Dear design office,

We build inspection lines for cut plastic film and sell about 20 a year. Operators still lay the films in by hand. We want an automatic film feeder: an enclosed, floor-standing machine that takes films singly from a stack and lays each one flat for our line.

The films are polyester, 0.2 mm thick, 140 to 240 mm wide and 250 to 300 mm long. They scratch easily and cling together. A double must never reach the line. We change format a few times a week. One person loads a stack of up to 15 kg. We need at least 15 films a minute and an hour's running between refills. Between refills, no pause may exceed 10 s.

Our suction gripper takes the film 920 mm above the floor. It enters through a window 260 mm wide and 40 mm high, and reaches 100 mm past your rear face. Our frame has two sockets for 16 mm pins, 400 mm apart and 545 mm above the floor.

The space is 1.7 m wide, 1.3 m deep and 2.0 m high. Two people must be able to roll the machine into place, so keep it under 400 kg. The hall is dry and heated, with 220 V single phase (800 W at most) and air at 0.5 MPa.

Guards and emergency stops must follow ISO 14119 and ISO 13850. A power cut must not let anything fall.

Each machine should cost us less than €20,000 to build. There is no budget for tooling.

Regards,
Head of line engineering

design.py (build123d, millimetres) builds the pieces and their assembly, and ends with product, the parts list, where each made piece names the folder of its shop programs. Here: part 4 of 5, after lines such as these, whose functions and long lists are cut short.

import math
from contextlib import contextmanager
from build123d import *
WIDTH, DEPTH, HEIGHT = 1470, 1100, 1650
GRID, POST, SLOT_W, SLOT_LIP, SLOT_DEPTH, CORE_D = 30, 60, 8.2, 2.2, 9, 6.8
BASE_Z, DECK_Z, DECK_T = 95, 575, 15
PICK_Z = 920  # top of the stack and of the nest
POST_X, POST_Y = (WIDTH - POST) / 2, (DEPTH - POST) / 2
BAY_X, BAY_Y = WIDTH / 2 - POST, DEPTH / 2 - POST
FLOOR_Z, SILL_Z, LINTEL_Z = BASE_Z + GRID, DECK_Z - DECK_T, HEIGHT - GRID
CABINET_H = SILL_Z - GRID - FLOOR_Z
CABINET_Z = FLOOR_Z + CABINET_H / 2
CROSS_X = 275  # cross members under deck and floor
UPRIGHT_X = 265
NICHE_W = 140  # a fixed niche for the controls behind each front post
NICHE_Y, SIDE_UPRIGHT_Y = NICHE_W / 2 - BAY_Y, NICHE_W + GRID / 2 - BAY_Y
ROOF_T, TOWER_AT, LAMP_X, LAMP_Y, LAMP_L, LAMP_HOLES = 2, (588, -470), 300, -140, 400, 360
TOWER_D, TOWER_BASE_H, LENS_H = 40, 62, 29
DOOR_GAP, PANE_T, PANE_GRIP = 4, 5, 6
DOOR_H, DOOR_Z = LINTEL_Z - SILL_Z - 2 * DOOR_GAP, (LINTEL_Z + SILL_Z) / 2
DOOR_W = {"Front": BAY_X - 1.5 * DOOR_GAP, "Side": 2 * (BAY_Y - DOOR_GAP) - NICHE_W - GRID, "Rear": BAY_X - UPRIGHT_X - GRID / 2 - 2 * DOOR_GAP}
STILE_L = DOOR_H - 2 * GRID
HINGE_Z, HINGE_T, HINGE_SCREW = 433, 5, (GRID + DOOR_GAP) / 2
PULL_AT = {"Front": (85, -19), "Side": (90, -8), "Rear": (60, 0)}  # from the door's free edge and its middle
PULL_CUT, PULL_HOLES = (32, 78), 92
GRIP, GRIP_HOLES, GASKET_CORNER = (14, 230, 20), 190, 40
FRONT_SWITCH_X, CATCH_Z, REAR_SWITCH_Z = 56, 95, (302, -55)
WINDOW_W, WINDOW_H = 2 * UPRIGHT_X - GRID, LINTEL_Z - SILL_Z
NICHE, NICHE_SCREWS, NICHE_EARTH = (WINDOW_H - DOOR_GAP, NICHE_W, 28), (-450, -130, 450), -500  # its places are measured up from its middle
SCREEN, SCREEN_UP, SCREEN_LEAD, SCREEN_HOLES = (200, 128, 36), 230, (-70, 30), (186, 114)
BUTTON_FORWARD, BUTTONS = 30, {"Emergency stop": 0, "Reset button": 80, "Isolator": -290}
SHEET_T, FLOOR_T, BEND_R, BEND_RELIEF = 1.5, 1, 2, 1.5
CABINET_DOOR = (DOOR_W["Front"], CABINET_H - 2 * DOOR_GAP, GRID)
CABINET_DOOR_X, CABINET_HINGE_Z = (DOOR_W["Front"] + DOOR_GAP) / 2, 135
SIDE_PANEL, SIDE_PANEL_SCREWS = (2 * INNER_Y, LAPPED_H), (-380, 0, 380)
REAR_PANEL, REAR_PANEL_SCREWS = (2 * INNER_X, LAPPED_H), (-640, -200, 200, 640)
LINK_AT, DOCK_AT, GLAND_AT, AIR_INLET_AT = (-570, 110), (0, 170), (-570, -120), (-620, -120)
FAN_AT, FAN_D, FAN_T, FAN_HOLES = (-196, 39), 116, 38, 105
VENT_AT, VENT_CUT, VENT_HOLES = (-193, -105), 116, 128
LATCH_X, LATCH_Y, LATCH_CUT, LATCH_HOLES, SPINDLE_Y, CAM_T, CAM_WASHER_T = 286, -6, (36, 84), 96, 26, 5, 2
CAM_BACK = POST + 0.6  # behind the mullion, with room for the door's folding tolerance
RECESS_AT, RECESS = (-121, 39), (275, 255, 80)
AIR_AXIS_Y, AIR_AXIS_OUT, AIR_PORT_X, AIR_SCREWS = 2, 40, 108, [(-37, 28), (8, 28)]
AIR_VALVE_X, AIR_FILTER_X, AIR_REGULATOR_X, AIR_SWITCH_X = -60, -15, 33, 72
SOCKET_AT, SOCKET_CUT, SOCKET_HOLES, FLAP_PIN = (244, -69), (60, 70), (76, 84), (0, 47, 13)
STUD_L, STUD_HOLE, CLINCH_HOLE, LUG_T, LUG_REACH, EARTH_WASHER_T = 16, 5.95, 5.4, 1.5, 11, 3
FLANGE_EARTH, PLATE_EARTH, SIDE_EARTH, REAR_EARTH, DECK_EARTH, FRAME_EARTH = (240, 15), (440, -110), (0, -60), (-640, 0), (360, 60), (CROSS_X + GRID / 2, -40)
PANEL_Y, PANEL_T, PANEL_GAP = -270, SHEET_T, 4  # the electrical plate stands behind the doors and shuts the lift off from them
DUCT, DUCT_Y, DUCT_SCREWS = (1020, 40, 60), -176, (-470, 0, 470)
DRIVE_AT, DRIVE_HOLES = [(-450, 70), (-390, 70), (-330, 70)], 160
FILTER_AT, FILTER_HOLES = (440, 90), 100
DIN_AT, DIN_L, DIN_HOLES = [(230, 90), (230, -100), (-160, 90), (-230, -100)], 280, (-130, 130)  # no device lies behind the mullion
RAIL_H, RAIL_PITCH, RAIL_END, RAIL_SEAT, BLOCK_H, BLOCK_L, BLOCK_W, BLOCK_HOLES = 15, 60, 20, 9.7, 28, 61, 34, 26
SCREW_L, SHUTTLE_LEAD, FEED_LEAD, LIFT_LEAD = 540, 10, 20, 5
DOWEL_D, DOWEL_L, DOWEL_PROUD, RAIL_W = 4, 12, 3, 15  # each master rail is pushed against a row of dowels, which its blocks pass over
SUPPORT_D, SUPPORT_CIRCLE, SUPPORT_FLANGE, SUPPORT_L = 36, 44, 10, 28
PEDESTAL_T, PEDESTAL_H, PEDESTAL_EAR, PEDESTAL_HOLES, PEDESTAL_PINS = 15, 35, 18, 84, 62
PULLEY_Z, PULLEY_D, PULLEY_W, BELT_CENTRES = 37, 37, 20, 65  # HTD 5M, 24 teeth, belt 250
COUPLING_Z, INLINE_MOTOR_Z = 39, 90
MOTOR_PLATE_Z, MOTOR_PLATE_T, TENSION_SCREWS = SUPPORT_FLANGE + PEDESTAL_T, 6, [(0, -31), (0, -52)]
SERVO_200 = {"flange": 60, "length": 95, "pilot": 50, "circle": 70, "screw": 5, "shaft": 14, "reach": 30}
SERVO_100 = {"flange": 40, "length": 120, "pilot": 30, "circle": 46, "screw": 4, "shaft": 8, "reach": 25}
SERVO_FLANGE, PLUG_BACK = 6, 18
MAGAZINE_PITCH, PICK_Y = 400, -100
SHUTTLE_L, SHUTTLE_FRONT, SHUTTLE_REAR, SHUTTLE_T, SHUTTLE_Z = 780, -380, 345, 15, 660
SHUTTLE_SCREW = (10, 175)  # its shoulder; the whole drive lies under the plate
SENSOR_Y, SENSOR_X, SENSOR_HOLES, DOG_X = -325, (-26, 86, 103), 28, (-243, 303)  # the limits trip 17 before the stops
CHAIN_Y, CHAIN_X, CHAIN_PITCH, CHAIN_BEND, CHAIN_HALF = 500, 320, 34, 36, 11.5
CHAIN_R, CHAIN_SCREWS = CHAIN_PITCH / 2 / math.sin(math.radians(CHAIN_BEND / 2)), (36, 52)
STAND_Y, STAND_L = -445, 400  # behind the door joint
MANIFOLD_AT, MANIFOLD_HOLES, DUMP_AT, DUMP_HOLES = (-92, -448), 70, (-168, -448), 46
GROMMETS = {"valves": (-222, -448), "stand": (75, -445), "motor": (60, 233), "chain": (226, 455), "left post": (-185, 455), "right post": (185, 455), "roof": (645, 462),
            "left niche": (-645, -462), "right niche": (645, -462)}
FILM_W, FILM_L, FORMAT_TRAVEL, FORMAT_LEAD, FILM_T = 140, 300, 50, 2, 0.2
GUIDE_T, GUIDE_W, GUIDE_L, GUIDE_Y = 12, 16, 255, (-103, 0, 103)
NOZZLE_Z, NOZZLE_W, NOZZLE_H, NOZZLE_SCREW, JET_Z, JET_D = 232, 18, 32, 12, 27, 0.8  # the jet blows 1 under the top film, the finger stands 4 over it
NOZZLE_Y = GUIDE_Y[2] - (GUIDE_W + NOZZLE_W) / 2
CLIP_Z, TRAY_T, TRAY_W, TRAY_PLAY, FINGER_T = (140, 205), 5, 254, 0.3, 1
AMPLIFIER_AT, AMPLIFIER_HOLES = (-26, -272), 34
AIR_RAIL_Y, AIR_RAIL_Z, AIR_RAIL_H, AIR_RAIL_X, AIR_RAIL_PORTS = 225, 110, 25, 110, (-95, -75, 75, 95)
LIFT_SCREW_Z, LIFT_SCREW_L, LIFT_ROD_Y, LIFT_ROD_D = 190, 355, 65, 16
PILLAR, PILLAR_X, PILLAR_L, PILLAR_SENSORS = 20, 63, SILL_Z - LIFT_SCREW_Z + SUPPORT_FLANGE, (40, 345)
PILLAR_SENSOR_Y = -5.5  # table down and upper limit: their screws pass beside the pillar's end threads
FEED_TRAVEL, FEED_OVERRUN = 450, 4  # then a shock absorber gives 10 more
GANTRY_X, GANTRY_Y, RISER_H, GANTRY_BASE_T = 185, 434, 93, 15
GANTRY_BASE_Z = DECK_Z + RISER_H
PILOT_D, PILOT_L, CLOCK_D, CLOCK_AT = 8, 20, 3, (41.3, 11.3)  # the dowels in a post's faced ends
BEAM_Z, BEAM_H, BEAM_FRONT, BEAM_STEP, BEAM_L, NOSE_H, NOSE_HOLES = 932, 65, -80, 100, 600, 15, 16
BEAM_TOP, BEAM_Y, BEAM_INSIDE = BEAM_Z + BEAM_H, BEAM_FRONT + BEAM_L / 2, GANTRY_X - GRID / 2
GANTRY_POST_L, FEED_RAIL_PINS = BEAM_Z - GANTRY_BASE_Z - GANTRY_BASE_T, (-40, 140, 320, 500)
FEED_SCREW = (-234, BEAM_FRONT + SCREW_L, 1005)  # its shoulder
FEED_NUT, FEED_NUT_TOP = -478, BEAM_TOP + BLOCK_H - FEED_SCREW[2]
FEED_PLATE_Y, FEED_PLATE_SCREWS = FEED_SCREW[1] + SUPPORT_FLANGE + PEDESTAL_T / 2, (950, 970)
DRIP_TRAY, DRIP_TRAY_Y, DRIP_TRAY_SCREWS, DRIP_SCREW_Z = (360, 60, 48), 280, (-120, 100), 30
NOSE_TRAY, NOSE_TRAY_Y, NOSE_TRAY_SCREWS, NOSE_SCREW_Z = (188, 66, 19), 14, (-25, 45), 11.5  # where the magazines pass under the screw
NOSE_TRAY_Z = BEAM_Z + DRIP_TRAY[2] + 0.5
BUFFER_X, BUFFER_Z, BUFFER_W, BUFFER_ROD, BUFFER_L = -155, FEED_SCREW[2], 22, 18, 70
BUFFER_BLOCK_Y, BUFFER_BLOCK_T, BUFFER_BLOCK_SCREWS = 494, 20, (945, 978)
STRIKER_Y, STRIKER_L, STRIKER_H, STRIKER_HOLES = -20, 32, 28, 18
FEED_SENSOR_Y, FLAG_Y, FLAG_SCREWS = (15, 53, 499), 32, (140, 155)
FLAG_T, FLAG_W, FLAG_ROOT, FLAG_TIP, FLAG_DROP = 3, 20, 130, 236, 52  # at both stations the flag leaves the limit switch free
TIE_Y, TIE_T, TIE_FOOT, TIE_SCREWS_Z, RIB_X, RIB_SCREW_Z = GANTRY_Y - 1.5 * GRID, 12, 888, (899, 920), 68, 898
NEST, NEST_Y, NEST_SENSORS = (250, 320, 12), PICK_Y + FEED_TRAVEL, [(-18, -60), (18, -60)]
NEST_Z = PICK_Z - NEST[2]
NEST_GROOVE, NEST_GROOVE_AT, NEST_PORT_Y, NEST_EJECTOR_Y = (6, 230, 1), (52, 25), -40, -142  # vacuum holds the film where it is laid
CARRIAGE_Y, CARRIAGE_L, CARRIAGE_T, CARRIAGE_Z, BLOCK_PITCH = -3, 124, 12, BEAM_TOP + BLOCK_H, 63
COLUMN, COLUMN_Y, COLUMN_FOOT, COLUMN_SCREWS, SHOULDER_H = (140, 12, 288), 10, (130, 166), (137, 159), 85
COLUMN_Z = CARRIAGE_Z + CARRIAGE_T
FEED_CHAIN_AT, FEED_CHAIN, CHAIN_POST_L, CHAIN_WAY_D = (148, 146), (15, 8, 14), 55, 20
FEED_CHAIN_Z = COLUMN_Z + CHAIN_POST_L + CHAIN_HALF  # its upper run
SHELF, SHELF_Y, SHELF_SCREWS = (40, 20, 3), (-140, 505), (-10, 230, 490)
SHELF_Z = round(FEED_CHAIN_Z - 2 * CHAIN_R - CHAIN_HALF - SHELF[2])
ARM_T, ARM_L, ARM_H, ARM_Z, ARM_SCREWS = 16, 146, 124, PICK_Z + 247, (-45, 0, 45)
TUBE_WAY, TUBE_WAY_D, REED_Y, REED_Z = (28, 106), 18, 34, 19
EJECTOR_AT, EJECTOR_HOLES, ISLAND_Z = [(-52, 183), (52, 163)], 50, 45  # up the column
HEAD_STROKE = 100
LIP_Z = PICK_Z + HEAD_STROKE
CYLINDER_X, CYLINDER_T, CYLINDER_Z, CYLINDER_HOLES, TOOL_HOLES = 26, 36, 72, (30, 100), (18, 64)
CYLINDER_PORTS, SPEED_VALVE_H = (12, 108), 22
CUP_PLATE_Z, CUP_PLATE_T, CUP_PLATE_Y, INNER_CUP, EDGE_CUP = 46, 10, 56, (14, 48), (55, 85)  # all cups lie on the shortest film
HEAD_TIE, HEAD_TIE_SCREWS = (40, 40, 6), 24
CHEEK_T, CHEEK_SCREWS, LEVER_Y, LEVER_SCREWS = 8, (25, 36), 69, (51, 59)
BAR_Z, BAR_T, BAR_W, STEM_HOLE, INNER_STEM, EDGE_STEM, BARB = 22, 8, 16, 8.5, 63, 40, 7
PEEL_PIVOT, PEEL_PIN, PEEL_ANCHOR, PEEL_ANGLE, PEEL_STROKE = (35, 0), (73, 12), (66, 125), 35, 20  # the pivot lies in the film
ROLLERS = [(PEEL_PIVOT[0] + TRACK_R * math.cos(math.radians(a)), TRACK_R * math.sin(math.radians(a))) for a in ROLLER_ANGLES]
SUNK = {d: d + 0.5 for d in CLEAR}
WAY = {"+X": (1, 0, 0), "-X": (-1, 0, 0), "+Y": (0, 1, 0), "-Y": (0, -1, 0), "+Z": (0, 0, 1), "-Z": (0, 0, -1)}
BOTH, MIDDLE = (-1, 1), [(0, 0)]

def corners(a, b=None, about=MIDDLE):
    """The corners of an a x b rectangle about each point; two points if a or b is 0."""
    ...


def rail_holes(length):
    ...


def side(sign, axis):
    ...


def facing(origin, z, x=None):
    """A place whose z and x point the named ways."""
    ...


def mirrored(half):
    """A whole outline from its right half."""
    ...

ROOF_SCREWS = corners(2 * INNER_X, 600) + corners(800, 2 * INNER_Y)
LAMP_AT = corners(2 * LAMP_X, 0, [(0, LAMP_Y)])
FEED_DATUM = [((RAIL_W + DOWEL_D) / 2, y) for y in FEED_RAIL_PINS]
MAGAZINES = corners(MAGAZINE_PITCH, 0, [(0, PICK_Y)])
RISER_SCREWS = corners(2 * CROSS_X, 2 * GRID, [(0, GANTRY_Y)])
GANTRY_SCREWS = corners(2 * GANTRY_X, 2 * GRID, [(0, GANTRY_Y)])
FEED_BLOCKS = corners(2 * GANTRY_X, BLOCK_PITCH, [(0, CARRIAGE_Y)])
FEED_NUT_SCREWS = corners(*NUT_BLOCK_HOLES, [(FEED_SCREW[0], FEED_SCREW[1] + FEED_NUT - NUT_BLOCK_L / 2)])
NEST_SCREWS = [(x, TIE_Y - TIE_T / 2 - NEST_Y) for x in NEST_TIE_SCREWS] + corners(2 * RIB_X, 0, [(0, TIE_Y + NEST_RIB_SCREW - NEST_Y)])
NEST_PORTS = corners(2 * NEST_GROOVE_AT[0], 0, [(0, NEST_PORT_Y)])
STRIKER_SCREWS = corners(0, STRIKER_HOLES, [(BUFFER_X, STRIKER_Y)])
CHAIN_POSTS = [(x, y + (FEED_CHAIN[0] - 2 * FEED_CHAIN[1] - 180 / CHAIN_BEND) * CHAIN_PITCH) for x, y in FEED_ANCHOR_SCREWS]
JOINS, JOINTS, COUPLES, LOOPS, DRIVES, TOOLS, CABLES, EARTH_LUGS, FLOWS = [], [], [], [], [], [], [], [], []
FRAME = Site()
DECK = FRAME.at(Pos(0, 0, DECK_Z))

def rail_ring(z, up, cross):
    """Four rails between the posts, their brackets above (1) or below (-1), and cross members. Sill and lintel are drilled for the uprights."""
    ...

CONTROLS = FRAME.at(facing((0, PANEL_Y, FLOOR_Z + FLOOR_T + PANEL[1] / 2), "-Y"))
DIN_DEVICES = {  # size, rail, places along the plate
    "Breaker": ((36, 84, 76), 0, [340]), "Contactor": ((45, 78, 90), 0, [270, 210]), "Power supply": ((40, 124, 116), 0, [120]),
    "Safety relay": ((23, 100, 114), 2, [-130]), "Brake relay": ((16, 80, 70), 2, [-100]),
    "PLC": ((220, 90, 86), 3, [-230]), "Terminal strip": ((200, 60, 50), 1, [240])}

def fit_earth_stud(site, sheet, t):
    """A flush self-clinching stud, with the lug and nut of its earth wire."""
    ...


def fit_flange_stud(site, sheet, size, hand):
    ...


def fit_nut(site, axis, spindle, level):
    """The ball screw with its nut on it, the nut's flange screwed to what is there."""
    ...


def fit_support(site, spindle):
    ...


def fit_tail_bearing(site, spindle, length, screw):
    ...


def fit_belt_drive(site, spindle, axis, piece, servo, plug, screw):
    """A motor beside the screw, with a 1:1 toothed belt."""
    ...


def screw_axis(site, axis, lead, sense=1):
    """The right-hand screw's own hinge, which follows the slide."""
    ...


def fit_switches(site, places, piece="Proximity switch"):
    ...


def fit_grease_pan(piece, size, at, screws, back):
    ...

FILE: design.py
def build_gantry():
    top, nose, travel = GANTRY_BASE_Z + GANTRY_BASE_T, BEAM_TOP - NOSE_H / 2, (-FEED_OVERRUN, FEED_TRAVEL + FEED_OVERRUN)
    feed = FRAME.joint("feed", "slide", "+Y", travel, (-GANTRY_X, CARRIAGE_Y, BEAM_TOP + RAIL_H))
    drive = FRAME.at(facing(FEED_SCREW, "+Y", "-X"))
    spindle, carrier = screw_axis(drive, "Feed", FEED_LEAD), drive.at(body="feed")
    DECK.step([DECK.copy("Gantry riser", Pos(s * CROSS_X, GANTRY_Y) * Rot(0, 0, 90)) for s in BOTH])
    with FRAME.group("gantry"):
        FRAME.put("Gantry base", Pos(0, GANTRY_Y, GANTRY_BASE_Z + GANTRY_BASE_T / 2))
        for s, piece in zip(BOTH, ("Drive beam", "Guide beam")):
            post = FRAME.at(Pos(s * GANTRY_X, GANTRY_Y, top) * Rot(0, 0, 90))
            with post.group(f"post of the {piece.lower()}"):
                name = post.profile("Gantry post", Location(), (3 * GRID, GRID, GANTRY_POST_L))
                pins = post.fit("Pilot dowel", "-Z", PILOT_L / 2, MIDDLE) + post.fit("Pilot dowel", "+Z", GANTRY_POST_L - PILOT_L / 2, MIDDLE)
                JOINS.extend([pin, name, "press"] for pin in pins + post.fit("Clocking dowel", "+Z", GANTRY_POST_L - DOWEL_L / 2, [CLOCK_AT]))
            FRAME.put(piece, Pos(s * GANTRY_X, 0, BEAM_TOP))
        JOINS.extend([pin, "Drive beam-1", "press"] for pin in FRAME.at(Pos(-GANTRY_X, 0, BEAM_TOP)).fit("Dowel", "+Z", DOWEL_PROUD - DOWEL_L, FEED_DATUM))
        FRAME.screws("M8x25", "-Z", GANTRY_BASE_Z + SUNK[8], GANTRY_SCREWS)  # tightened once the cross tie has squared the posts
        FRAME.screws("M8x70", "+Z", BEAM_TOP - SUNK[8], GANTRY_SCREWS)
        with FRAME.group("delivery nest", "-Y", 40):
            FRAME.put("Cross tie", Pos(0, TIE_Y, TIE_FOOT))
            FRAME.step([FRAME.copy("Nest rib", Pos(s * RIB_X, TIE_Y, NEST_Z)) for s in BOTH], "+Y")
            FRAME.screws("M6x25", "-Y", TIE_Y - TIE_T, corners(2 * RIB_X, 0, [(0, RIB_SCREW_Z)]))
            nest = FRAME.at(Pos(0, NEST_Y, NEST_Z))
            nest.put("Delivery nest")
            nest.screws("M5x16", "+Z", NEST[2] - SUNK[5], NEST_SCREWS)
            for piece, at in zip(("Delivery sensor", "Double sheet sensor"), NEST_SENSORS):
                nest.put(piece, Pos(*at, NEST[2] - 0.5), "-Z")
            nest.fit("Lock nut", "-Z", 0, NEST_SENSORS, 40)
            nest.step([nest.copy("Elbow", facing((*p, 0), "-Z", "-Y")) for p in NEST_PORTS], "-Z")
            nest.put("Ejector", facing((0, NEST_EJECTOR_Y, 0), "-Z", "+Y"), "-Z")
            nest.screws("M4x12", "-Z", -4, corners(EJECTOR_HOLES, 0, [(0, NEST_EJECTOR_Y)]))
        FRAME.slot_screws("M6x20", "-Y", TIE_Y, corners(2 * GANTRY_X, 0, [(0, z) for z in TIE_SCREWS_Z]), TIE_T)
        fit_grease_pan("Drip tray", DRIP_TRAY, (DRIP_TRAY_Y, BEAM_Z), DRIP_TRAY_SCREWS, DRIP_SCREW_Z)
        fit_grease_pan("Nose tray", NOSE_TRAY, (NOSE_TRAY_Y, NOSE_TRAY_Z), NOSE_TRAY_SCREWS, NOSE_SCREW_Z)
        FRAME.put("Chain shelf", facing((BEAM_INSIDE, 0, SHELF_Z), "+Z", "-X"), "-X")
        FRAME.screws("M4x10", "-X", BEAM_INSIDE - SHELF[2], [(y, nose) for y in SHELF_SCREWS], "Button")
        fit_switches(FRAME, [facing((GANTRY_X + GRID / 2, y, nose), "+X", "+Z") for y in FEED_SENSOR_Y])
        for s in BOTH:
            FRAME.put("Feed rail", Pos(s * GANTRY_X, BEAM_Y, BEAM_TOP) * Rot(0, 0, 90))
            FRAME.screws("M4x20", "+Z", BEAM_TOP + RAIL_SEAT, [(s * GANTRY_X, BEAM_Y + y) for y in rail_holes(BEAM_L)])
        feed.step([feed.copy("Feed block", Pos(x, y, BEAM_TOP) * Rot(0, 0, 90)) for x, y in FEED_BLOCKS], "-Y", 150)
        with FRAME.group("feed screw", "+Z"):
            carrier.put("Feed nut block", Pos(0, 0, FEED_NUT))
            fit_nut(carrier, "Feed", spindle, FEED_NUT)
            with drive.group("feed bearing"):
                drive.put("Feed bearing plate", Pos(0, 0, SUPPORT_FLANGE))
                fit_support(drive, spindle)
            fit_tail_bearing(drive, spindle, SCREW_L, "Feed screw-1")
            spindle.fit("Bearing nut", "+Z", SUPPORT_L, MIDDLE)
        FRAME.screws("M6x40", "+X", GRID / 2 - GANTRY_X, [(FEED_PLATE_Y, z) for z in FEED_PLATE_SCREWS])
        drive.put("Feed tail plate", Pos(0, 0, -SCREW_L - PEDESTAL_T), "-Z")
        FRAME.screws("M5x25", "-Y", BEAM_FRONT - PEDESTAL_T, corners(NOSE_HOLES, 0, [(-GANTRY_X, nose)]))
        FRAME.put("Buffer block", Pos(0, BUFFER_BLOCK_Y), "+X")
        FRAME.fit("Cap screw M6x35", "+X", BUFFER_X + BUFFER_W / 2 - SUNK[6], [(BUFFER_BLOCK_Y, z) for z in BUFFER_BLOCK_SCREWS], 45, (0, 0, 150))
        for s, end, face in zip(BOTH, travel, (BEAM_FRONT - PEDESTAL_T, BUFFER_BLOCK_Y + BUFFER_BLOCK_T / 2)):
            FRAME.fit("Shock absorber", side(s, "Y"), STRIKER_Y + s * STRIKER_L / 2 + end, [(BUFFER_X, BUFFER_Z)], BUFFER_L)
            FRAME.fit("Lock nut", side(s, "Y"), face, [(BUFFER_X, BUFFER_Z)])
        motor = fit_belt_drive(drive, spindle, "Feed", "Axis servo", SERVO_200, "Motor plug", "M5x12")
    FRAME.screws("M6x120", "+Z", top, RISER_SCREWS)
    DRIVES.append({"joint": "feed", "by": motor, "rated": 180, "peak": 540, "speed": 800, "brake": False})
    return feed


def build_carriage(feed):
    column, half = feed.at(Pos(0, COLUMN_Y, COLUMN_Z)), COLUMN[1] / 2
    with feed.group("carriage"):
        column.put("Head column")
        for piece in ("Carriage", "Guide carriage"):
            feed.put(piece, Pos(0, 0, CARRIAGE_Z), "-Z")
        feed.screws("M6x20", "-Z", CARRIAGE_Z + SUNK[6], mirrored([(x, COLUMN_Y) for x in COLUMN_SCREWS]))
        feed.put("Striker", Pos(BUFFER_X, STRIKER_Y, CARRIAGE_Z), "-Z")
        feed.screws("M5x16", "+Z", COLUMN_Z - SUNK[5], STRIKER_SCREWS)
        feed.put("Head arm", Pos(0, COLUMN_Y - half, ARM_Z), "-Y")
        feed.screws("M6x25", "+Y", COLUMN_Y + half, [(0, ARM_Z + z) for z in ARM_SCREWS])
        column.fit("Valve island", "+Y", half, [(0, ISLAND_Z)])
        column.step([column.copy("Ejector", facing((x, half, z), "+Y", side(x, "X"))) for x, z in EJECTOR_AT], "+Y")
        column.screws("M4x16", "+Y", half + 4, corners(0, EJECTOR_HOLES, EJECTOR_AT) + corners(MANIFOLD_HOLES, 0, [(0, ISLAND_Z)]))
        film = feed.at(Pos(0, PICK_Y, LIP_Z))
        pair = film.joint("heads", "slide", "-Z", (0, HEAD_STROKE), (-CYLINDER_X, 0, CYLINDER_Z))
        heads = [build_head(film.at(Rot(0, 0, turn)), n) for n, turn in ((1, 180), (2, 0))]
        pair.put("Head tie", Pos(0, 0, CUP_PLATE_Z), "-Z")  # the second cylinder's screws are tightened once the tied pair has been stroked
        pair.screws("M4x12", "-Z", CUP_PLATE_Z - HEAD_TIE[2], corners(HEAD_TIE_SCREWS))
    feed.screws("M4x12", "+Z", COLUMN_Z - SUNK[4], corners(BLOCK_HOLES, about=FEED_BLOCKS))
    feed.screws("M5x16", "+Z", COLUMN_Z - SUNK[5], FEED_NUT_SCREWS)
    feed.put("Feed flag", Pos(0, FLAG_Y, COLUMN_Z))
    feed.screws("M4x10", "+Z", COLUMN_Z + FLAG_T, [(x, FLAG_Y) for x in FLAG_SCREWS], "Button")
    DRIVES.append({"joint": "heads", "by": ["Head cylinder-1", "Head slide-1"], "rated": 236, "peak": 314, "speed": 400, "brake": False})  # two cylinders on one valve; at 0.5 MPa each gives 118 N up, 157 N down
    return heads


def fit_cups(site, stem, at, level, thickness):
    points = corners(0, 2 * at[1], [(at[0], 0)])
    stems = site.step([site.copy(stem, Pos(*p)) for p in points], "-Z", 70)
    site.fit("Thin nut M8", "-Z", level, points, 45)
    site.fit("Thin nut M8", "+Z", level + thickness, points, 45)
    cups = site.step([site.copy("Cup", Pos(*p)) for p in points], "-Z")
    JOINS.extend([*pair, "press"] for pair in zip(cups, stems))  # over a barb


def build_head(site, n):
    """Gives the sites of the cylinder, the head, the peel bar and the peel cylinder."""
    head, place = site.at(body="heads"), Pos(CYLINDER_X, 0, CYLINDER_Z)
    (px, pz), (qx, qz), (ax, az), outside = PEEL_PIVOT, PEEL_PIN, PEEL_ANCHOR, CUP_PLATE_Y + CHEEK_T
    peel = head.joint(f"peel {n}", "hinge", "-Y", (0, PEEL_ANGLE), (px, 0, pz))
    barrel = head.at(Pos(ax, -LEVER_Y, az) * Rot(0, -math.degrees(math.atan2(qx - ax, az - qz)), 0)).joint(f"peel cylinder {n}", "hinge", "+Y", (-1, 9))
    rod = barrel.joint(f"peel rod {n}", "slide", "+Z", (0, PEEL_STROKE), (0, 0, -70))
    with site.group(f"head {n} on its cylinder", side(1.5 - n, "Y"), 250):
        cylinder = site.step([site.copy("Head cylinder", place), head.copy("Head slide", place)])
        with site.group(f"gripper {n}", "-Z", 150):
            plate = head.put("Cup plate", Pos(0, 0, CUP_PLATE_Z))
            fit_cups(head, "Cup stem", INNER_CUP, CUP_PLATE_Z, CUP_PLATE_T)
            for s, piece in zip(BOTH, ("Tall cheek", "Short cheek")):
                head.put(piece, Pos(0, s * (outside - CHEEK_T / 2)), side(s, "Y"))
                head.screws("M4x16", side(s, "Y"), s * outside, [(x, CUP_PLATE_Z + CUP_PLATE_T / 2) for x in CHEEK_SCREWS])
            levers = []
            for s in BOTH:
                with site.group(f"peel lever {2 * n - 1 + len(levers)} with rollers", side(s, "Y")):
                    levers.append(peel.put("Peel lever", Pos(0, s * LEVER_Y)))
                    peel.fit("Cam follower", side(-s, "Y"), s * (LEVER_Y - CHEEK_T / 2), ROLLERS)
            with site.group(f"peel bar {n}", "+X"):
                peel.put("Peel bar", Pos(EDGE_CUP[0], 0, BAR_Z))
                fit_cups(peel, "Edge cup stem", EDGE_CUP, BAR_Z, BAR_T)
            peel.screws("M3x10", "+Z", BAR_Z + BAR_T - SUNK[3], corners(0, 2 * LEVER_Y, [(x, 0) for x in LEVER_SCREWS]))
            tilt = site.step([barrel.copy("Peel cylinder"), rod.copy("Peel rod")], "+X")
            head.fit("Shoulder screw", "-Y", -outside, [PEEL_ANCHOR])
            JOINS.append([peel.put("Clevis pin", facing((qx, 7 - LEVER_Y, qz), "-Y"), "-Y", 16), levers[0], "press"])
        head.screws("M5x12", "-Z", CUP_PLATE_Z + SUNK[5], corners(*TOOL_HOLES, [(CYLINDER_X, 0)]))
    flank = CYLINDER_X + CYLINDER_T / 2
    site.screws("M5x40", "+X", flank - 3.5, corners(*CYLINDER_HOLES, [(0, ARM_Z - LIP_Z)]))
    site.step([site.copy("Speed valve", facing((flank, 0, CYLINDER_Z + z), "+X", side(n - 1.5, "Y"))) for z in CYLINDER_PORTS], "+X")
    switches = site.step([site.copy("Reed switch", Pos(flank - 2, REED_Y, CYLINDER_Z + REED_Z + z)) for z in (0, HEAD_STROKE)], "+X")
    JOINS.extend([name, cylinder[0], "clamp"] for name in switches)
    LOOPS.append({"between": [rod.body, peel.body], "at": site.point(qx, -LEVER_Y, qz), "axis": WAY["+Y"]})
    DRIVES.append({"joint": peel.body, "by": tilt, "rated": 0.7, "peak": 1.2, "speed": 175, "brake": False})  # 33 N on an arm that shortens from 38 to 22
    TOOLS.append({"on": plate, "at": site.point(px, 0, 0), "payload_kg": 0.2})
    return site, head, peel, barrel


def build_niche(s, piece, buttons):
    """The upright is pushed against the panel before its screws are tightened."""
    wall = FRAME.at(facing((s * POST_X, NICHE_Y, DOOR_Z), side(-s, "X"), "+Z"))
    with wall.group(piece.lower(), "-Z"):
        fit_earth_stud(wall.at(Pos(NICHE_EARTH, -s * BUTTON_FORWARD, -SHEET_T)), wall.put(piece), SHEET_T)
        for name in buttons:
            wall.fit(name, "-Z", -SHEET_T, [(BUTTONS[name], -s * BUTTON_FORWARD)], 50)
            wall.fit("Button nut", "+Z", 0, [(BUTTONS[name], -s * BUTTON_FORWARD)], 50)
        if s > 0:
            wall.fit("Touch screen", "-Z", -SHEET_T, [(SCREEN_UP, 0)], 50)
            wall.screws("M4x6", "+Z", 0, corners(*SCREEN_HOLES, [(SCREEN_UP, 0)]), "Button")
    wall.slot_screws("M6x10", side(s, "Y"), -s * NICHE_W / 2, [(x, -GRID / 2) for x in NICHE_SCREWS], SHEET_T, "Button")
    FRAME.profile("Upright", Pos(s * (WIDTH - GRID) / 2, SIDE_UPRIGHT_Y, SILL_Z), (GRID, GRID, WINDOW_H), side(s, "X"))
    wall.slot_screws("M6x10", side(-s, "Y"), s * NICHE_W / 2, [(x, -GRID / 2) for x in NICHE_SCREWS], SHEET_T, "Button", (0, 0, -60))
    for t in BOTH:
        FRAME.fit("Cap screw M8x35", side(t, "Z"), DOOR_Z + t * (WINDOW_H / 2 + GRID - SLOT_DEPTH), [(s * (WIDTH - GRID) / 2, SIDE_UPRIGHT_Y)], 50)


def build_roof():
    rail_ring(LINTEL_Z + GRID / 2, -1, (0,))
    rear = FRAME.at(facing((0, (DEPTH - GRID) / 2, DOOR_Z), "+Y", "-X"))
    with rear.group("rear window"):
        rear.put("Outlet pane")
        rear.put("Outlet gasket", way="wound")  # a strip pushed onto the pane's edge
        for s in BOTH:
            rear.put("Window rail", facing((-WINDOW_W / 2, s * (WINDOW_H - GRID) / 2, 0), "+X"), side(s, "Y"))
        for s in BOTH:
            rear.profile("Upright", facing((s * UPRIGHT_X, -WINDOW_H / 2, 0), "+Y"), (GRID, GRID, WINDOW_H), side(s, "X"))
    for s in BOTH:
        rear.fit("Cap screw M8x35", side(s, "Y"), s * (WINDOW_H / 2 + GRID - SLOT_DEPTH), corners(2 * UPRIGHT_X, 0), 50)
    build_niche(-1, "Stop panel", ["Emergency stop"])
    build_niche(1, "Control panel", BUTTONS)
    roof = FRAME.at(Pos(0, 0, HEIGHT))
    with roof.group("roof"):
        roof.put("Roof")
        roof.step([roof.copy("Lamp", Pos(*p)) for p in LAMP_AT], "-Z")
        roof.screws("M4x10", "+Z", ROOF_T, corners(LAMP_HOLES, 0, LAMP_AT), "Button")
        roof.fit("Tower base", "+Z", ROOF_T, [TOWER_AT])
        roof.fit("Panel nut", "-Z", 0, [TOWER_AT])
        for k, piece in enumerate(("Green lamp", "Amber lamp", "Red lamp", "Tower cap")):
            roof.fit(piece, "+Z", ROOF_T + TOWER_BASE_H + k * LENS_H, [TOWER_AT])
    roof.slot_screws("M6x10", "+Z", 0, ROOF_SCREWS, ROOF_T, "Button")
    JOINS.extend([cap, f"Post-{n}", "press"] for n, cap in enumerate(roof.fit("End cap", "+Z", 0, corners(2 * POST_X, 2 * POST_Y)), 1))


def hang(site, door, hand, heights):
    """Two hinges on the line x = 0 of the site; the door lies toward -hand."""
    for y in heights:
        place = facing((0, y, 0), "+Z", side(-hand, "X"))
        site.step([site.copy("Fixed leaf", place), door.copy("Door leaf", place)])
    site.slot_screws("M6x12", "+Z", 0, corners(0, GRID, [(hand * HINGE_SCREW, y) for y in heights]), HINGE_T, "Countersunk")
    screws = corners(0, GRID, [(-hand * HINGE_SCREW, y) for y in heights])
    door.slot_screws("M6x12", "+Z", 0, screws, HINGE_T, "Countersunk")
    return screws


def build_glazed_door(name, kind, pane, place, hand, catches):
    """place: on the hinge line, y up, z outward. hand: hinged on the left (-1) or right (1), seen from outside."""
    w, site = DOOR_W[kind], FRAME.at(place)
    door = site.joint(name, "hinge", side(hand, "Y"), (0, 170 if kind == "Rear" else 180), (0, 0, HINGE_T))  # the rear ones open toward the outlet
    middle = Pos(-hand * (w + DOOR_GAP) / 2, 0, -GRID / 2)
    leaf, magnets, gripped = door.at(middle), [], pane in ("Front pane", "Service pane")
    for piece, at in catches:
        if kind == "Front":
            x = -hand * (CABINET_DOOR_X - at)
            switch, width = site.at(middle * facing((x, DOOR_H / 2 + DOOR_GAP, -GRID), "-Y", "-X")), 36
            magnets.append(facing((x, (DOOR_H - GRID) / 2, -GRID / 2), "-Z"))
        else:
            switch, width = site.at(middle * facing((-hand * (w / 2 + DOOR_GAP), at, -GRID), side(hand, "X"), side(-hand, "Y"))), 44
            magnets.append(facing((-hand * (w - GRID) / 2, at, -GRID / 2), "-Z", "+Y"))
        switch.put(piece, way="-Y")
        switch.slot_screws("M6x12", "+Z", 0, corners(width + 14, 0), 4, "Button")
    with leaf.group(name):
        leaf.put(pane, facing((0, 0, 0), side(-hand, "Z"), side(-hand, "X")))
        leaf.put(f"{kind} gasket", way="wound")  # a strip pushed onto the pane's edge
        for s, piece in ((hand, "Hinge stile"), (-hand, "Grip stile" if gripped else "Stile")):
            leaf.profile(piece, facing((s * (w - GRID) / 2, -STILE_L / 2, 0), "+Y"), (GRID, GRID, STILE_L), side(s, "X"))
        for s in BOTH:
            leaf.profile(f"{kind} door rail", facing((s * w / 2, s * (DOOR_H - GRID) / 2, 0), side(-s, "X"), side(s, "Y")), (GRID, GRID, w), side(s, "Y"))
            leaf.fit("Cap screw M8x35", side(s, "Y"), s * (DOOR_H / 2 - SLOT_DEPTH), corners(w - GRID, 0), 50)
        if gripped:
            grip = [(-hand * (w - GRID) / 2, 0)]
            leaf.fit("Door grip", "+Z", GRID / 2, grip)
            leaf.screws("M4x30", "-Z", SLOT_DEPTH - GRID / 2, corners(0, GRIP_HOLES, grip))
        for magnet in magnets:
            leaf.at(magnet).put("Door magnet")
            leaf.at(magnet).slot_screws("M6x12", "+Z", 0, MIDDLE, 4)
        if pane != "Service pane":
            pull = [(-hand * (w / 2 - PULL_AT[kind][0]), PULL_AT[kind][1])]
            leaf.fit("Door pull", "+Z", PANE_T / 2, pull)
            leaf.screws("M4x12", "+Z", PANE_T / 2 + 3, corners(0, PULL_HOLES, pull), "Button")
            leaf.fit("Nut M4", "-Z", -PANE_T / 2, corners(0, PULL_HOLES, pull))
    hang(site, door, hand, (-HINGE_Z, HINGE_Z))


def build_doors():
    for s, name in zip(BOTH, ("left", "right")):
        line = BAY_X - DOOR_GAP / 2, SIDE_UPRIGHT_Y + (GRID + DOOR_GAP) / 2, UPRIGHT_X + (GRID + DOOR_GAP) / 2
        catch = [("Door catch", CATCH_Z)]
        build_glazed_door(f"{name} front door", "Front", "Front pane", facing((s * line[0], -DEPTH / 2, DOOR_Z), "-Y"), s, [("Front switch", FRONT_SWITCH_X)])
        build_glazed_door(f"{name} side door", "Side", "Side pane", facing((s * WIDTH / 2, line[1], DOOR_Z), side(s, "X"), side(s, "Y")), -s, catch)
        pane, catch = ("Rear pane", catch) if s < 0 else ("Service pane", [("Service switch", z) for z in REAR_SWITCH_Z])
        build_glazed_door(f"{name} rear door", "Rear", pane, facing((s * line[2], DEPTH / 2, DOOR_Z), "+Y", "-X"), s, catch)


def fit_fan(leaf):
    fan = leaf.at(Pos(*FAN_AT, -SHEET_T))
    fan.step([fan.copy("Fan frame"), fan.joint("fan", "hinge", "+Z").copy("Fan rotor")], "-Z")  # it runs whenever the 24 V are on
    for s, level in zip(BOTH, (-SHEET_T - FAN_T, 0)):
        leaf.fit("Fan guard", side(s, "Z"), level, [FAN_AT])
        leaf.screws("M4x12", side(s, "Z"), level + 2 * s, corners(FAN_HOLES, about=[FAN_AT]), "Button")
    leaf.put("Vent", Pos(*VENT_AT))
    leaf.screws("M4x6", "-Z", -SHEET_T, corners(VENT_HOLES, about=[VENT_AT]), "Button")


def fit_air_unit(leaf):
    wall = leaf.at(Pos(*RECESS_AT, -RECESS[2]))
    recess = wall.put("Air recess", facing((0, 0, -SHEET_T), "-Z"), "-Z")
    JOINS.append([recess, "Air door-1", "weld"])  # stitch welded from behind, TIG
    JOINS.extend([name, recess, "snap"] for name in wall.fit("Recess grommet", "+Z", 0, corners(2 * AIR_PORT_X, 0, [(0, AIR_AXIS_Y)])))
    unit = wall.at(Pos(0, AIR_AXIS_Y, AIR_AXIS_OUT))
    with unit.group("air unit"):
        unit.step([unit.copy("Air unit"), unit.copy("Lockout knob", facing((AIR_VALVE_X, 16, 0), "+Y")),
                   unit.copy("Filter bowl", facing((AIR_FILTER_X, -17, 0), "-Y")), unit.copy("Regulator knob", facing((AIR_REGULATOR_X, -26, 0), "-Y"))])
        unit.step([unit.copy("Gauge", Pos(AIR_REGULATOR_X, -12, 20)), unit.copy("Gauge dial", Pos(AIR_REGULATOR_X, -12, 38))])
        unit.fit("Pressure switch", "+Y", 14, [(AIR_SWITCH_X, 0)])
    wall.screws("M5x8", "-Z", -SHEET_T, [(x, y + AIR_AXIS_Y) for x, y in AIR_SCREWS], "Button")
    socket = leaf.at(Pos(*SOCKET_AT))
    socket.step([socket.copy("Service socket"), socket.joint("socket flap", "hinge", "-X", (0, 175), FLAP_PIN, holds_by="hand").copy("Socket flap")])
    socket.screws("M4x6", "-Z", -SHEET_T, corners(*SOCKET_HOLES), "Button")


REAR = FRAME.at(facing((0, DEPTH / 2 + SHEET_T, CABINET_Z), "+Y", "-X"))


def build_cabinet():
    """Gives the sites of its two doors."""
    leaves = []
    for s, piece, fittings, swing in ((-1, "Fan door", fit_fan, 180), (1, "Air door", fit_air_unit, 170)):
        name, site = piece.lower(), FRAME.at(facing((s * (BAY_X - DOOR_GAP / 2), -DEPTH / 2, CABINET_Z), "-Y"))
        door = site.joint(name, "hinge", side(s, "Y"), (0, swing), (0, 0, HINGE_T), after={f"{name} latch": 90})
        leaf = door.at(Pos(-s * CABINET_DOOR_X, 0))
        latch = leaf.at(Pos(-s * LATCH_X, LATCH_Y))
        pair = [f"Latch housing-{len(leaves) + 1}", f"Latch lever-{len(leaves) + 1}"]
        lever = latch.at(Pos(0, SPINDLE_Y)).joint(f"{name} latch", "hinge", side(s, "Z"), (0, 90), holds_by=pair)
        with leaf.group(name):
            sheet = leaf.put(piece)
            fittings(leaf)
            fit_flange_stud(leaf, sheet, CABINET_DOOR, s)
            latch.step([latch.copy("Latch housing"), lever.copy("Latch lever")], travel=80)
            latch.screws("M4x6", "-Z", -SHEET_T, corners(0, LATCH_HOLES), "Button")
        door.fit("Nut M6", "-Z", -SHEET_T, hang(site, door, s, (-CABINET_HINGE_Z, CABINET_HINGE_Z)), 12)
        lever.step([lever.copy("Latch cam", facing((0, 0, -CAM_BACK - CAM_T / 2), "+Z", side(-s, "X")))], "-Z", 60, (s * WIDTH / 2, 0, 0))
        for piece, under in (("Cam washer", 0), ("Button screw M5x12", CAM_WASHER_T)):
            lever.fit(piece, "-Z", -CAM_BACK - CAM_T - under, MIDDLE, 60, (s * WIDTH / 2, 0, 0))
        leaves.append(leaf)
    for s in BOTH:
        wall = FRAME.at(facing((s * (WIDTH / 2 + SHEET_T), 0, CABINET_Z), side(s, "X"), side(s, "Y")))
        with wall.group(f"side panel {side(s, 'X')}"):
            fit_earth_stud(wall.at(facing((*SIDE_EARTH, 0), "-Z")), wall.put("Side panel"), SHEET_T)
        wall.slot_screws("M6x10", "+Z", -SHEET_T, corners(0, CABINET_H + GRID, [(x, 0) for x in SIDE_PANEL_SCREWS]), SHEET_T, "Button")
    with REAR.group("rear panel"):
        fit_earth_stud(REAR.at(facing((*REAR_EARTH, 0), "-Z")), REAR.put("Rear panel"), SHEET_T)
        for piece, nut, at in (("Link socket", "Button nut", LINK_AT), ("Dock switch", "Button nut", DOCK_AT), ("Mains gland", "Panel nut", GLAND_AT), ("Air inlet", "Panel nut", AIR_INLET_AT)):
            REAR.fit(piece, "+Z", 0, [at], 50)
            REAR.fit(nut, "-Z", -SHEET_T, [at], 50)
    holes = corners(0, CABINET_H + GRID, [(x, 0) for x in REAR_PANEL_SCREWS])
    pins = [(x, y) for x, y in holes if y > 0 and abs(x) < UPRIGHT_X]  # they locate the next machine
    REAR.slot_screws("M6x10", "+Z", -SHEET_T, [p for p in holes if p not in pins], SHEET_T, "Button")
    REAR.slot_nuts("+Z", -SHEET_T, pins)
    REAR.fit("Docking pin", "+Z", 0, pins)
    return leaves


# ---------------------------------------------------------------- Cables and tubes

POWER, SIGNAL, EARTH, RED, TUBE = "black rubber", "grey plastic", "green plastic", "#a04438 plastic", "#2878d0 plastic"
UNDER_DECK, BEHIND = 495, 525  # their lanes; the ties that hold them every 150 and before each plug are left out
FIELD_TERMINALS = [(x, z) for z in (16, 28, 22) for x in range(330, 145, -10)]


def lay(site, d, *points):
    """Straight runs through the points, with bends of 3.5 diameters' radius."""
    points = [Vector(p) for p in points]
    ways = [(b - a).normalized() for a, b in zip(points, points[1:])]
    marks = [(points[0], ways[0])]
    for before, corner, after, a, b in zip(points, points[1:], points[2:], ways, ways[1:]):
        reach = min(3.5 * d * math.tan(math.radians(a.get_angle(b)) / 2) + 1, 0.49 * (corner - before).length * (1 + (before is points[0])), 0.49 * (after - corner).length * (1 + (after is points[-1])))
        marks += [(corner - a * reach, a), (corner + b * reach, b)]
    return [site.via(*p, tuple(way)) for p, way in [*marks, (points[-1], ways[-1])]]


def cable(d, finish, *stretches):
    """Each stretch: a site and the points fixed to it. Between stretches the cable hangs free."""
    CABLES.append({"d": d, "finish": finish, "through": [via for site, *points in stretches for via in lay(site, d, *points)]})


def bight(x, y, z, back, rise):
    """Slack after the last tie before a cabinet door: rearward, up and forward again. It pays out as the door opens."""
    return (x, y, z), (x, y + back, z), (x, y + back, z + rise), (x, y, z + rise)


def terminal(piece, edge, along=0, copy=0):
    """On the top (1) or bottom (-1) of a device on the electrical plate."""
    if piece == "Noise filter":
        return FILTER_AT[0] + along, FILTER_AT[1] + edge * 43
    if piece == "Servo drive":
        return DRIVE_AT[copy][0] + along, DRIVE_AT[copy][1] + edge * 74
    (_, h, _), rail, places = DIN_DEVICES[piece]
    return places[copy] + along, DIN_AT[rail][1] + edge * h / 2


def from_strip(x):
    """From the next free terminal into the duct, and along it past the end of the plate, to x."""
    u, out = FIELD_TERMINALS.pop(0)
    v, depth = DUCT_Y - 12 + 5 * (len(FIELD_TERMINALS) % 5), 10 + 6 * (len(FIELD_TERMINALS) % 8)
    return [CONTROLS.point(*p) for p in ((u, terminal("Terminal strip", -1)[1], out), (u, v, out), (x, v, depth))]


def up_through(grommet, z, seat):
    """From the terminals up through a grommet to the height z; seat counts the cables round its rim."""
    x, y = (v + 8 * f(seat * math.tau / 8) for v, f in zip(GROMMETS[grommet], (math.cos, math.sin)))
    run = from_strip(math.copysign(545 + 6 * seat, x))
    lane, _, low = run[-1]
    if y > PANEL_Y:
        return [*run, (lane, y - 60, low), (x, y, low + 60), (x, y, z)]
    return [*run, (lane, -380, low), (lane, -380, UNDER_DECK + 15), (x, y, UNDER_DECK + 15), (x, y, z)]


def wire_cabinet(fan_door, air_door):
    links = [(6, POWER, ("Breaker", -1), ("Noise filter", -1, -14), 10, 25), (6, POWER, ("Noise filter", 1, -14), ("Contactor", 1), 162, 18),
             (6, POWER, ("Noise filter", 1, 14), ("Power supply", 1), 182, 30), (6, POWER, ("Contactor", -1), ("Contactor", -1, 0, 1), 22, 55),
             (5, RED, ("Power supply", -1), ("Terminal strip", 1, -70), -10, 26), (4, SIGNAL, ("Terminal strip", 1, -85), ("Safety relay", -1, 6), -20, 14),
             (8, SIGNAL, ("Terminal strip", 1, -40), ("PLC", 1, 80), -24, 38), (4, SIGNAL, ("PLC", 1, -10), ("Brake relay", -1), 0, 20),
             (4, SIGNAL, ("PLC", 1, 30), ("Safety relay", -1, -6), 0, 24), (3, RED, ("Safety relay", 1, 8), ("Brake relay", 1, -4), 152, 16),
             (3, EARTH, ("Terminal strip", 1, 90), ("Noise filter", -1, 14), -10, 12), (3, EARTH, ("Terminal strip", 1, -55), ("Power supply", -1, 12), 0, 10)]
    links += [(3, SIGNAL, ("Safety relay", -1), ("Contactor", -1, -15, n), 6 + 6 * n, 66 - 24 * n) for n in range(2)]
    for n in range(3):
        links += [(6, POWER, ("Contactor", 1, 12 * n - 12, 1), ("Servo drive", 1, 0, n), 172, 42 + 9 * n), (5, SIGNAL, ("PLC", 1, -70 - 12 * n), ("Servo drive", -1, 0, n), -30, 30 + 9 * n),
                  (3, SIGNAL, ("Safety relay", 1, 2 - 5 * n), ("Servo drive", 1, 12, n), 160, 22 + 5 * n), (3, EARTH, ("Terminal strip", 1, 10 * n), ("Servo drive", -1, 12, n), -44, 12 + 4 * n)]
    for d, finish, a, b, lane, out in links:
        (xa, ya), (xb, yb) = terminal(*a), terminal(*b)
        cable(d, finish, (CONTROLS, (xa, ya, out), (xa, lane, out), (xb, lane, out), (xb, yb, out)))
    (gx, gy), (x, y), breaker = GLAND_AT, GROMMETS["right niche"], CONTROLS.point(*terminal("Breaker", 1), 46)
    gland, (u, v, z) = REAR.point(gx, gy, 22), (POST_X - 30, NICHE_Y - BUTTON_FORWARD, DOOR_Z + BUTTONS["Isolator"] - 9)
    cable(9, POWER, (FRAME, gland, (gland[0], -200, gland[2]), (x + 5, y + 4, 300), (x + 5, y + 4, DECK_Z + 40), (u, v + 4, DECK_Z + 110), (u, v + 4, z)))
    cable(7, POWER, (FRAME, (u, v - 4, z), (u, v - 4, DECK_Z + 110), (x + 5, y - 5, DECK_Z + 40), (x + 5, y - 5, UNDER_DECK), (*breaker[:2], UNDER_DECK), breaker))
    for lane, at in ((615, LINK_AT), (620, DOCK_AT)):
        run = from_strip(lane)
        cable(5, SIGNAL, (FRAME, *run, (lane, 420, run[-1][2]), (lane, 420, CABINET_Z + at[1] - 50), REAR.point(*at, -90), REAR.point(*at, -42)))
    run = from_strip(610)
    cable(3, EARTH, (FRAME, *run, (610, 470, run[-1][2]), REAR.point(gx - 6, gy, -40), REAR.point(gx - 6, gy, -12)))
    run = from_strip(-620)
    cable(4, POWER, (FRAME, *run, (-620, -380, run[-1][2]), *bight(-620, -380, 250, 110, 35)), (fan_door, (FAN_AT[0] - 100, FAN_AT[1], -80), (FAN_AT[0] - 100, FAN_AT[1], -20), (FAN_AT[0] - 60, FAN_AT[1], -20)))
    x, y, z = CONTROLS.point(*terminal("PLC", -1, 90), 46)
    cable(5, SIGNAL, (FRAME, (x, y, z), (x, y, 135), (640, y, 135), (640, -380, 135), *bight(640, -380, 190, 125, 40)), (air_door, (*SOCKET_AT, -90), (*SOCKET_AT, -30)))
    wall = air_door.at(Pos(RECESS_AT[0], RECESS_AT[1] + AIR_AXIS_Y, -RECESS[2]))
    run = from_strip(625)
    cable(3, POWER, (FRAME, *run, (625, -360, run[-1][2]), *bight(625, -360, 410, 120, 30)),
          (wall, (380, 20, -20), (AIR_PORT_X + 5.5, 3, -20), (AIR_PORT_X + 5.5, 3, 8), (AIR_PORT_X + 26, 22, 22), (AIR_PORT_X + 18, 66, 40), (AIR_SWITCH_X, 92, 40), (AIR_SWITCH_X, 70, 40)))
    x, y, z = REAR.point(*AIR_INLET_AT, -12)
    cable(8, TUBE, (FRAME, (x, y, z), (x, -220, z), *bight(x, -220, z + 65, 160, 65)), (wall, (340, -30, -60), (-AIR_PORT_X, 0, -60), (-AIR_PORT_X, 0, 13)))
    (x, y), valve = GROMMETS["valves"], DUMP_AT[0]
    cable(8, TUBE, (wall, (AIR_PORT_X, 0, 13), (AIR_PORT_X, 0, -40), (340, 0, -40)),
          (FRAME, *bight(660, -370, 415, 150, 65), (660, -405, 480), (x + 60, -405, 480), (x - 4, y, 480), (x - 4, y, DECK_Z + 36), (valve - 12, y, DECK_Z + 36)))
    for site in EARTH_LUGS:
        x, y, z = site.point(LUG_REACH, 0, 30)
        if z > DECK_Z:
            run = up_through("left niche" if x < 0 else "right niche", DECK_Z + 4, 2)
        elif site.body != FRAME.body:
            run = from_strip(math.copysign(612, x))
            lane, _, low = run[-1]
            run += [(lane, -380, low), *bight(lane, -380, 200, 85, 25)]
        else:
            run, near = from_strip(math.copysign(600, x)), min(max(y - 50, -380), 440)
            lane, _, low = run[-1]
            run += [(lane, near, low), (lane, near, max(z - 80, 200))]
        cable(3, EARTH, (FRAME, *run), (site, (LUG_REACH, 0, 30), (LUG_REACH, 0, 12)))

def wire_motors():
    def drive(n, lane, y):
        x, front, z = CONTROLS.point(DRIVE_AT[n][0], DRIVE_AT[n][1] - 48, 142)
        return [(x, front, z), (x, front - 40 - 14 * n, z), (lane, front - 40 - 14 * n, z), (lane, y, z)]

    (x, y), z = GROMMETS["motor"], DECK_Z + PEDESTAL_H
    run = drive(0, -545, y)
    cable(8, POWER, (FRAME, *run, (x, y, run[0][2]), (x, y, z), (SHUTTLE_SCREW[0] + INLINE_MOTOR_Z + SERVO_200["length"] - PLUG_BACK - 44, y, z)))
    (x, y), plug = GROMMETS["left post"], (FEED_SCREW[0], FEED_SCREW[1] + MOTOR_PLATE_Z + PLUG_BACK - SERVO_200["length"])
    run, top = drive(1, -560, y), FEED_SCREW[2] + BELT_CENTRES + 130
    cable(8, POWER, (FRAME, *run, (x, y, run[0][2]), (x, y, 620), (x, BEHIND, 620), (x, BEHIND, 900), (plug[0] + 16, BEHIND, 980), (plug[0] + 16, BEHIND, top + 42), (*plug, top + 42), (*plug, top)))
    x, z = BELT_CENTRES + 48, LIFT_SCREW_Z - MOTOR_PLATE_Z + SERVO_100["length"] - PLUG_BACK - 44
    run = drive(2, -575, -210)
    cable(8, POWER, (FRAME, *run, (x, -210, 170), (x, PICK_Y, 170), (x, PICK_Y, z)))
    relay = CONTROLS.point(*terminal("Brake relay", 1, 3), 38)
    cable(4, POWER, (FRAME, relay, (*relay[:2], 490), (-535, relay[1], 490), (-535, -210, 490), (170, -210, 490), (170, PICK_Y, 490), (170, PICK_Y, 190), (x + 7, PICK_Y, 190), (x + 7, PICK_Y, z)))
    for n, height in enumerate(PILLAR_SENSORS):
        run, x, z = from_strip(-530 - 5 * n), -36 - 6 * n, LIFT_SCREW_Z - SUPPORT_FLANGE + height
        lane, _, low = run[-1]
        cable(3, SIGNAL, (FRAME, *run, (lane, -5, low), (x, -5, low), (x, -5, z), (x, PICK_Y + LIFT_ROD_Y + PILLAR_SENSOR_Y + 7, z)))


def wire_deck():
    (mx, my), z = MANIFOLD_AT, DECK_Z + 12
    run = up_through("valves", z + 6, 6)
    cable(5, RED, (FRAME, *run, (-190, my - 52, z + 4), (-40, my - 52, z), (-40, my - 14, z), (mx + 29, my - 14, z)))
    run = up_through("valves", z + 4, 1)
    cable(4, POWER, (FRAME, *run, (DUMP_AT[0] - 17, run[-1][1], z + 4)))
    cable(8, TUBE, (FRAME, (DUMP_AT[0] + 17, my + 14, z), (mx - 29, my + 14, z)))
    cable(8, TUBE, (FRAME, (mx + 14, my, DECK_Z + 42), (mx + 14, my, DECK_Z + 56), (-47, my, DECK_Z + 90), (-47, my, 770), (-26, my - 12, 830), (-26, my - 12, PICK_Z - 15)))
    for n, x in enumerate(SENSOR_X):
        run = up_through("stand", z, 3 - n)
        cable(3, POWER, (FRAME, *run, (x, SENSOR_Y - 60, z), (x, SENSOR_Y - 10, z)))
    for n, s in enumerate(BOTH):
        run = up_through("stand", z + 14, 5 + n)
        cable(4, POWER, (FRAME, *run, (s * 4, STAND_Y - 22, z + 22), (s * 4, STAND_Y - 22, 840), (s * 21, STAND_Y - 22, 875), (s * 21, STAND_Y - 17, PICK_Z - 15)))


def wire_shuttle(shuttle, beds, links):
    (gx, gy), (vx, vy), (mx, my) = GROMMETS["chain"], GROMMETS["valves"], MANIFOLD_AT
    top = DECK_Z + CHAIN_HALF + 2 * CHAIN_R - SHUTTLE_Z

    def through_chain(d, finish, run, lane, *onward):
        inside = [(link, (CHAIN_PITCH / 2 - 3, lane, 0), (CHAIN_PITCH / 2 + 3, lane, 0)) for link in links]
        y, z, x = CHAIN_Y + lane, DECK_Z + CHAIN_HALF, 26 + lane
        cable(d, finish, (FRAME, *run, (CHAIN_X - 68, y, z), (CHAIN_X - 14, y, z)), *inside,
              (shuttle, (30, y, top), (-40, y, top), (-40, y, -10), (lane, y, -10), (lane, 440, -10), (x, 400, -10), (x, 368, -10), (x, 368, 24), (x, 230 + lane, 24), *onward))

    for n, (cx, cy) in enumerate(MAGAZINES):
        port, seat = mx - 21 + 14 * n, (vx + 7, vy + 1 - 6.5 * n)
        run = [(port, my - 35, DECK_Z + 35.5), (port, my - 62, DECK_Z + 35.5), (port - 30, my - 62, DECK_Z + 30), (seat[0], my - 40, DECK_Z + 26), (*seat, DECK_Z + 26), (*seat, UNDER_DECK - 8 * n),
               (535, -420, UNDER_DECK - 8 * n + 20), (535, gy, UNDER_DECK - 8 * n + 20), (gx - 3 + 6 * n, gy, UNDER_DECK - 8 * n), (gx - 3 + 6 * n, gy, DECK_Z + 22)]
        y, z = cy + AIR_RAIL_Y - 30, AIR_RAIL_Z + AIR_RAIL_H / 2 - 14
        through_chain(6, TUBE, run, 3.2 - 6.4 * n, (cx + 50, 230, 24), (cx + 50, y + 50, 76), (cx + 50, y, 76), (cx, y, 76), (cx, y, z - 4))
        x, y, inward = cx + AMPLIFIER_AT[0], cy + AMPLIFIER_AT[1], 1 - 2 * n
        through_chain(3, POWER, up_through("chain", DECK_Z + 22, 2 + 4 * n), 8 - 16 * n, (-7 * inward, 180, 8), (-7 * inward, -298, 8), (x + 80 * inward, -298, 8), (x + 80 * inward, y, 8), (x + 13 * inward, y, 10))
        for bed in beds[2 * n:2 * n + 2]:
            hand, clip, port = round(bed.way("+X")[0]), FILM_W / 2 + GUIDE_T + 4.5, FILM_W / 2 + GUIDE_T + 10
            for s, u in zip(BOTH, AIR_RAIL_PORTS[:2]):
                v, out = s * hand, TRAY_W / 2 + 13 - 3 * s
                cable(4, TUBE, (bed, (port, v * NOZZLE_Y, NOZZLE_Z + JET_Z - 14), (port, v * NOZZLE_Y, NOZZLE_Z + JET_Z - 20), (clip, v * GUIDE_Y[2], CLIP_Z[1] + 10), (clip, v * GUIDE_Y[2], 74), (out, v * GUIDE_Y[2], 74), (out, v * GUIDE_Y[2] + hand * 25, 74)),
                      (shuttle, (cx + hand * out, cy + AIR_RAIL_Y - 30, 80 - 5 * s), (cx - hand * u, cy + AIR_RAIL_Y - 30, 80 - 5 * s), (cx - hand * u, cy + AIR_RAIL_Y - 30, z)))


def wire_gantry(feed, links):
    (vx, vy), (mx, my), (cx, cy) = GROMMETS["valves"], MANIFOLD_AT, FEED_CHAIN_AT
    back, island, lying = COLUMN_Y + COLUMN[1] / 2, COLUMN_Z + ISLAND_Z, SHELF_Z + SHELF[2] + CHAIN_HALF

    def from_island(n, grommet):
        (x, y), port, u, z = GROMMETS[grommet], mx + 7 + 14 * n, vx - 6.5 * n, 468 - 8 * n
        return [(port, my - 35, DECK_Z + 35.5), (port, my - 60, DECK_Z + 40), (u, my - 60, DECK_Z + 50), (u, vy + 7, DECK_Z + 50), (u, vy + 7, z), (530, -415, z), (530, y, z), (x, y, z), (x, y, 620)]

    def through_chain(d, finish, run, lane, *onward):
        inside = [(link, (CHAIN_PITCH / 2 - 3, lane, 0), (CHAIN_PITCH / 2 + 3, lane, 0)) for link in links]
        x = run[-1][0]
        cable(d, finish, (FRAME, *run, (x, BEHIND, 620), (x, BEHIND, 860), (cx + lane, BEHIND, 930), (cx + lane, BEHIND, lying), (cx + lane, cy + 14, lying)), *inside,
              (feed, (cx + lane, CHAIN_POSTS[0][1] - 22, FEED_CHAIN_Z), (cx + lane, onward[0][1], FEED_CHAIN_Z), *onward))

    through_chain(8, POWER, up_through("right post", 620, 4), 3.5, (122, back + 36, 1170), (122, back + 36, 1275), (62, back + 36, 1275), (62, back + 36, island), (27, back + 36, island))
    through_chain(6, TUBE, from_island(0, "right post"), -4.5, (90, back + 24, FEED_CHAIN_Z), (60, back + 12, island - 10), (29, back + 12, island - 10))
    y, z = NEST_Y + NEST_EJECTOR_Y + 39, NEST_Z - 11
    for d, finish, run, s in ((6, TUBE, from_island(1, "left post"), -1), (3, POWER, up_through("left post", 620, 0), 1)):
        x, low = 4 * s - 110, TIE_FOOT - 5
        cable(d, finish, (FRAME, *run, (3 * s - 175, BEHIND, 620), (3 * s - 175, BEHIND, low), (x, BEHIND, low), (x, y + 80, low), (x, y + 8 * s, z), (-54, y + 8 * s, z)))
    for s, (x, v) in zip(BOTH, NEST_PORTS):
        cable(4, TUBE, (FRAME, (54, y + 8 * s, z), (84 - 4 * s, y + 8 * s, z), (84 - 4 * s, y + 30 + 3 * s, z), (x, y + 30 + 3 * s, z), (x, NEST_Y + v - 14, z + 1)))
    for n, y in enumerate(FEED_SENSOR_Y):
        run, x, z = up_through("right post", 620, n - 1), GANTRY_X + 22 + 5 * n, BEAM_TOP - NOSE_H / 2
        onward = [(x, BEHIND, z), (x, y + 10, z)] if y > BEAM_STEP else [(x, BEHIND, z + 20), (x, y, z + 20), (x, y, z + 7)]
        cable(3, SIGNAL, (FRAME, *run, (GANTRY_X + 7 + 3.5 * n, BEHIND, 620), (GANTRY_X + 7 + 3.5 * n, BEHIND, 920), (x, BEHIND, 960), *onward))
    for n, (x, y) in enumerate(NEST_SENSORS):
        run, z = up_through("left post", 620, 3 + n), PICK_Z - 62
        lane = run[-1][0] - 2 * n
        cable(3, SIGNAL, (FRAME, *run, (lane, BEHIND, 620), (lane, BEHIND, 900 + 5 * n), (x, BEHIND, 900 + 5 * n), (x, TIE_Y + 30, z), (x, NEST_Y + y, z), (x, NEST_Y + y, PICK_Z - 42.5)))


def wire_carriage(feed, heads):
    front, back, island, way_z = COLUMN_Y - COLUMN[1] / 2, COLUMN_Y + COLUMN[1] / 2, COLUMN_Z + ISLAND_Z, COLUMN_Z + TUBE_WAY[1]
    for s, (site, head, peel, barrel), (ex, ez) in zip(BOTH, heads, EJECTOR_AT):
        ex, ez, ey = ex + 39 * s, COLUMN_Z + ez, back + 11
        cable(6, TUBE, (feed, (s * 29, back + 12, island + 16), (ex + 32 * s, back + 12, island + 16), (ex + 32 * s, ey, ez + 84), (ex - 8 * s, ey, ez + 84), (ex - 8 * s, ey, ez + 54)))
        cable(3, POWER, (feed, (s * 27, back + 30, island + 18), (s * 50, back + 30, island + 18), (s * 50, back + 30, ez), (ex, back + 30, ez), (ex, back + 22, ez)))

        def from_valve(valve, port):
            x, y, u, z = 21 * s if valve else 2 * s - 7, back + 24.5 + 11 * port, s * (TUBE_WAY[0] - 3 + 6 * valve), way_z - 3 + 6 * port
            return [(x, y, island + 35), (x, y, z), (u, back + 6, z), (u, front - 18, z)]

        flank, levels = CYLINDER_X + CYLINDER_T / 2, [LIP_Z + CYLINDER_Z + h for h in CYLINDER_PORTS]
        for port, (z, other) in enumerate(zip(levels, reversed(levels))):
            x, pilot, lane = s * (flank + 10), s * (flank + SPEED_VALVE_H), PICK_Y - 29 - 12 * port
            cable(4, TUBE, (feed, *from_valve(0, port), (s * 22, front - 26, 1180 + 8 * port), (s * 30, -42, 1180 + 8 * port), (x, -56, z), (x, PICK_Y + 14, z)))
            cable(4, TUBE, (feed, (x, PICK_Y - 14, z), (x, lane, z), (pilot + 15 * s, lane, (z + 2 * other) / 3), (pilot + 15 * s, PICK_Y, other), (pilot, PICK_Y, other)))  # pilot line
        for k, t in enumerate(BOTH):
            u, x, y, z, top = s * TUBE_WAY[0], s * (65 - 5 * k), PICK_Y + s * REED_Y, LIP_Z + CYLINDER_Z + REED_Z + k * HEAD_STROKE, 1255 - 5 * k
            cable(3, POWER, (feed, (s * 24, back + 12, island + 25), (u, back + 12, way_z + 7 * t), (u, front - 12, way_z + 7 * t), (s * 42, front - 12, top), (x, y, top), (x, y, z), (s * (CYLINDER_X + CYLINDER_T / 2), y, z)))
        for port, z in enumerate((-20, -68)):
            cable(4, TUBE, (feed, *from_valve(1, port), (s * 70, front - 18, 1200 + 10 * port)), (barrel, (26 + 5 * port, 0, 20), (26 + 5 * port, 0, z), (12.5, 0, z)))
        u = s * (TUBE_WAY[0] + 7)
        cable(3, POWER, (feed, (s * 27, back + 16, island + 22), (u, back + 16, way_z), (u, front - 12, way_z), (s * 76, front - 12, 1195)), (barrel, (20, -6, 20), (20, -6, -44), (5, -3, -44)))
        for body, (x, y), port, top in ((head, INNER_CUP, -8, INNER_STEM + BARB), (peel, EDGE_CUP, 8, EDGE_STEM + BARB)):
            for t in BOTH:
                round_head = [(100 + port, s * 80, 170), *[(100 + port, -s * 30, 170)] * (s != t), (85, t * y, 155), (x + 14, t * y, 150)]
                cable(4, TUBE, (feed, (ex + s * port, ey + 2 * t, ez - 54), (ex + s * port, ey + 2 * t, ez - 72), (ex + s * (port + 9), front - 8, ez - 72), (ex + s * (port + 9), front - 8, ez - 54)),
                      (head, *round_head), (body, (x, t * y, top + 10), (x, t * y, top)))
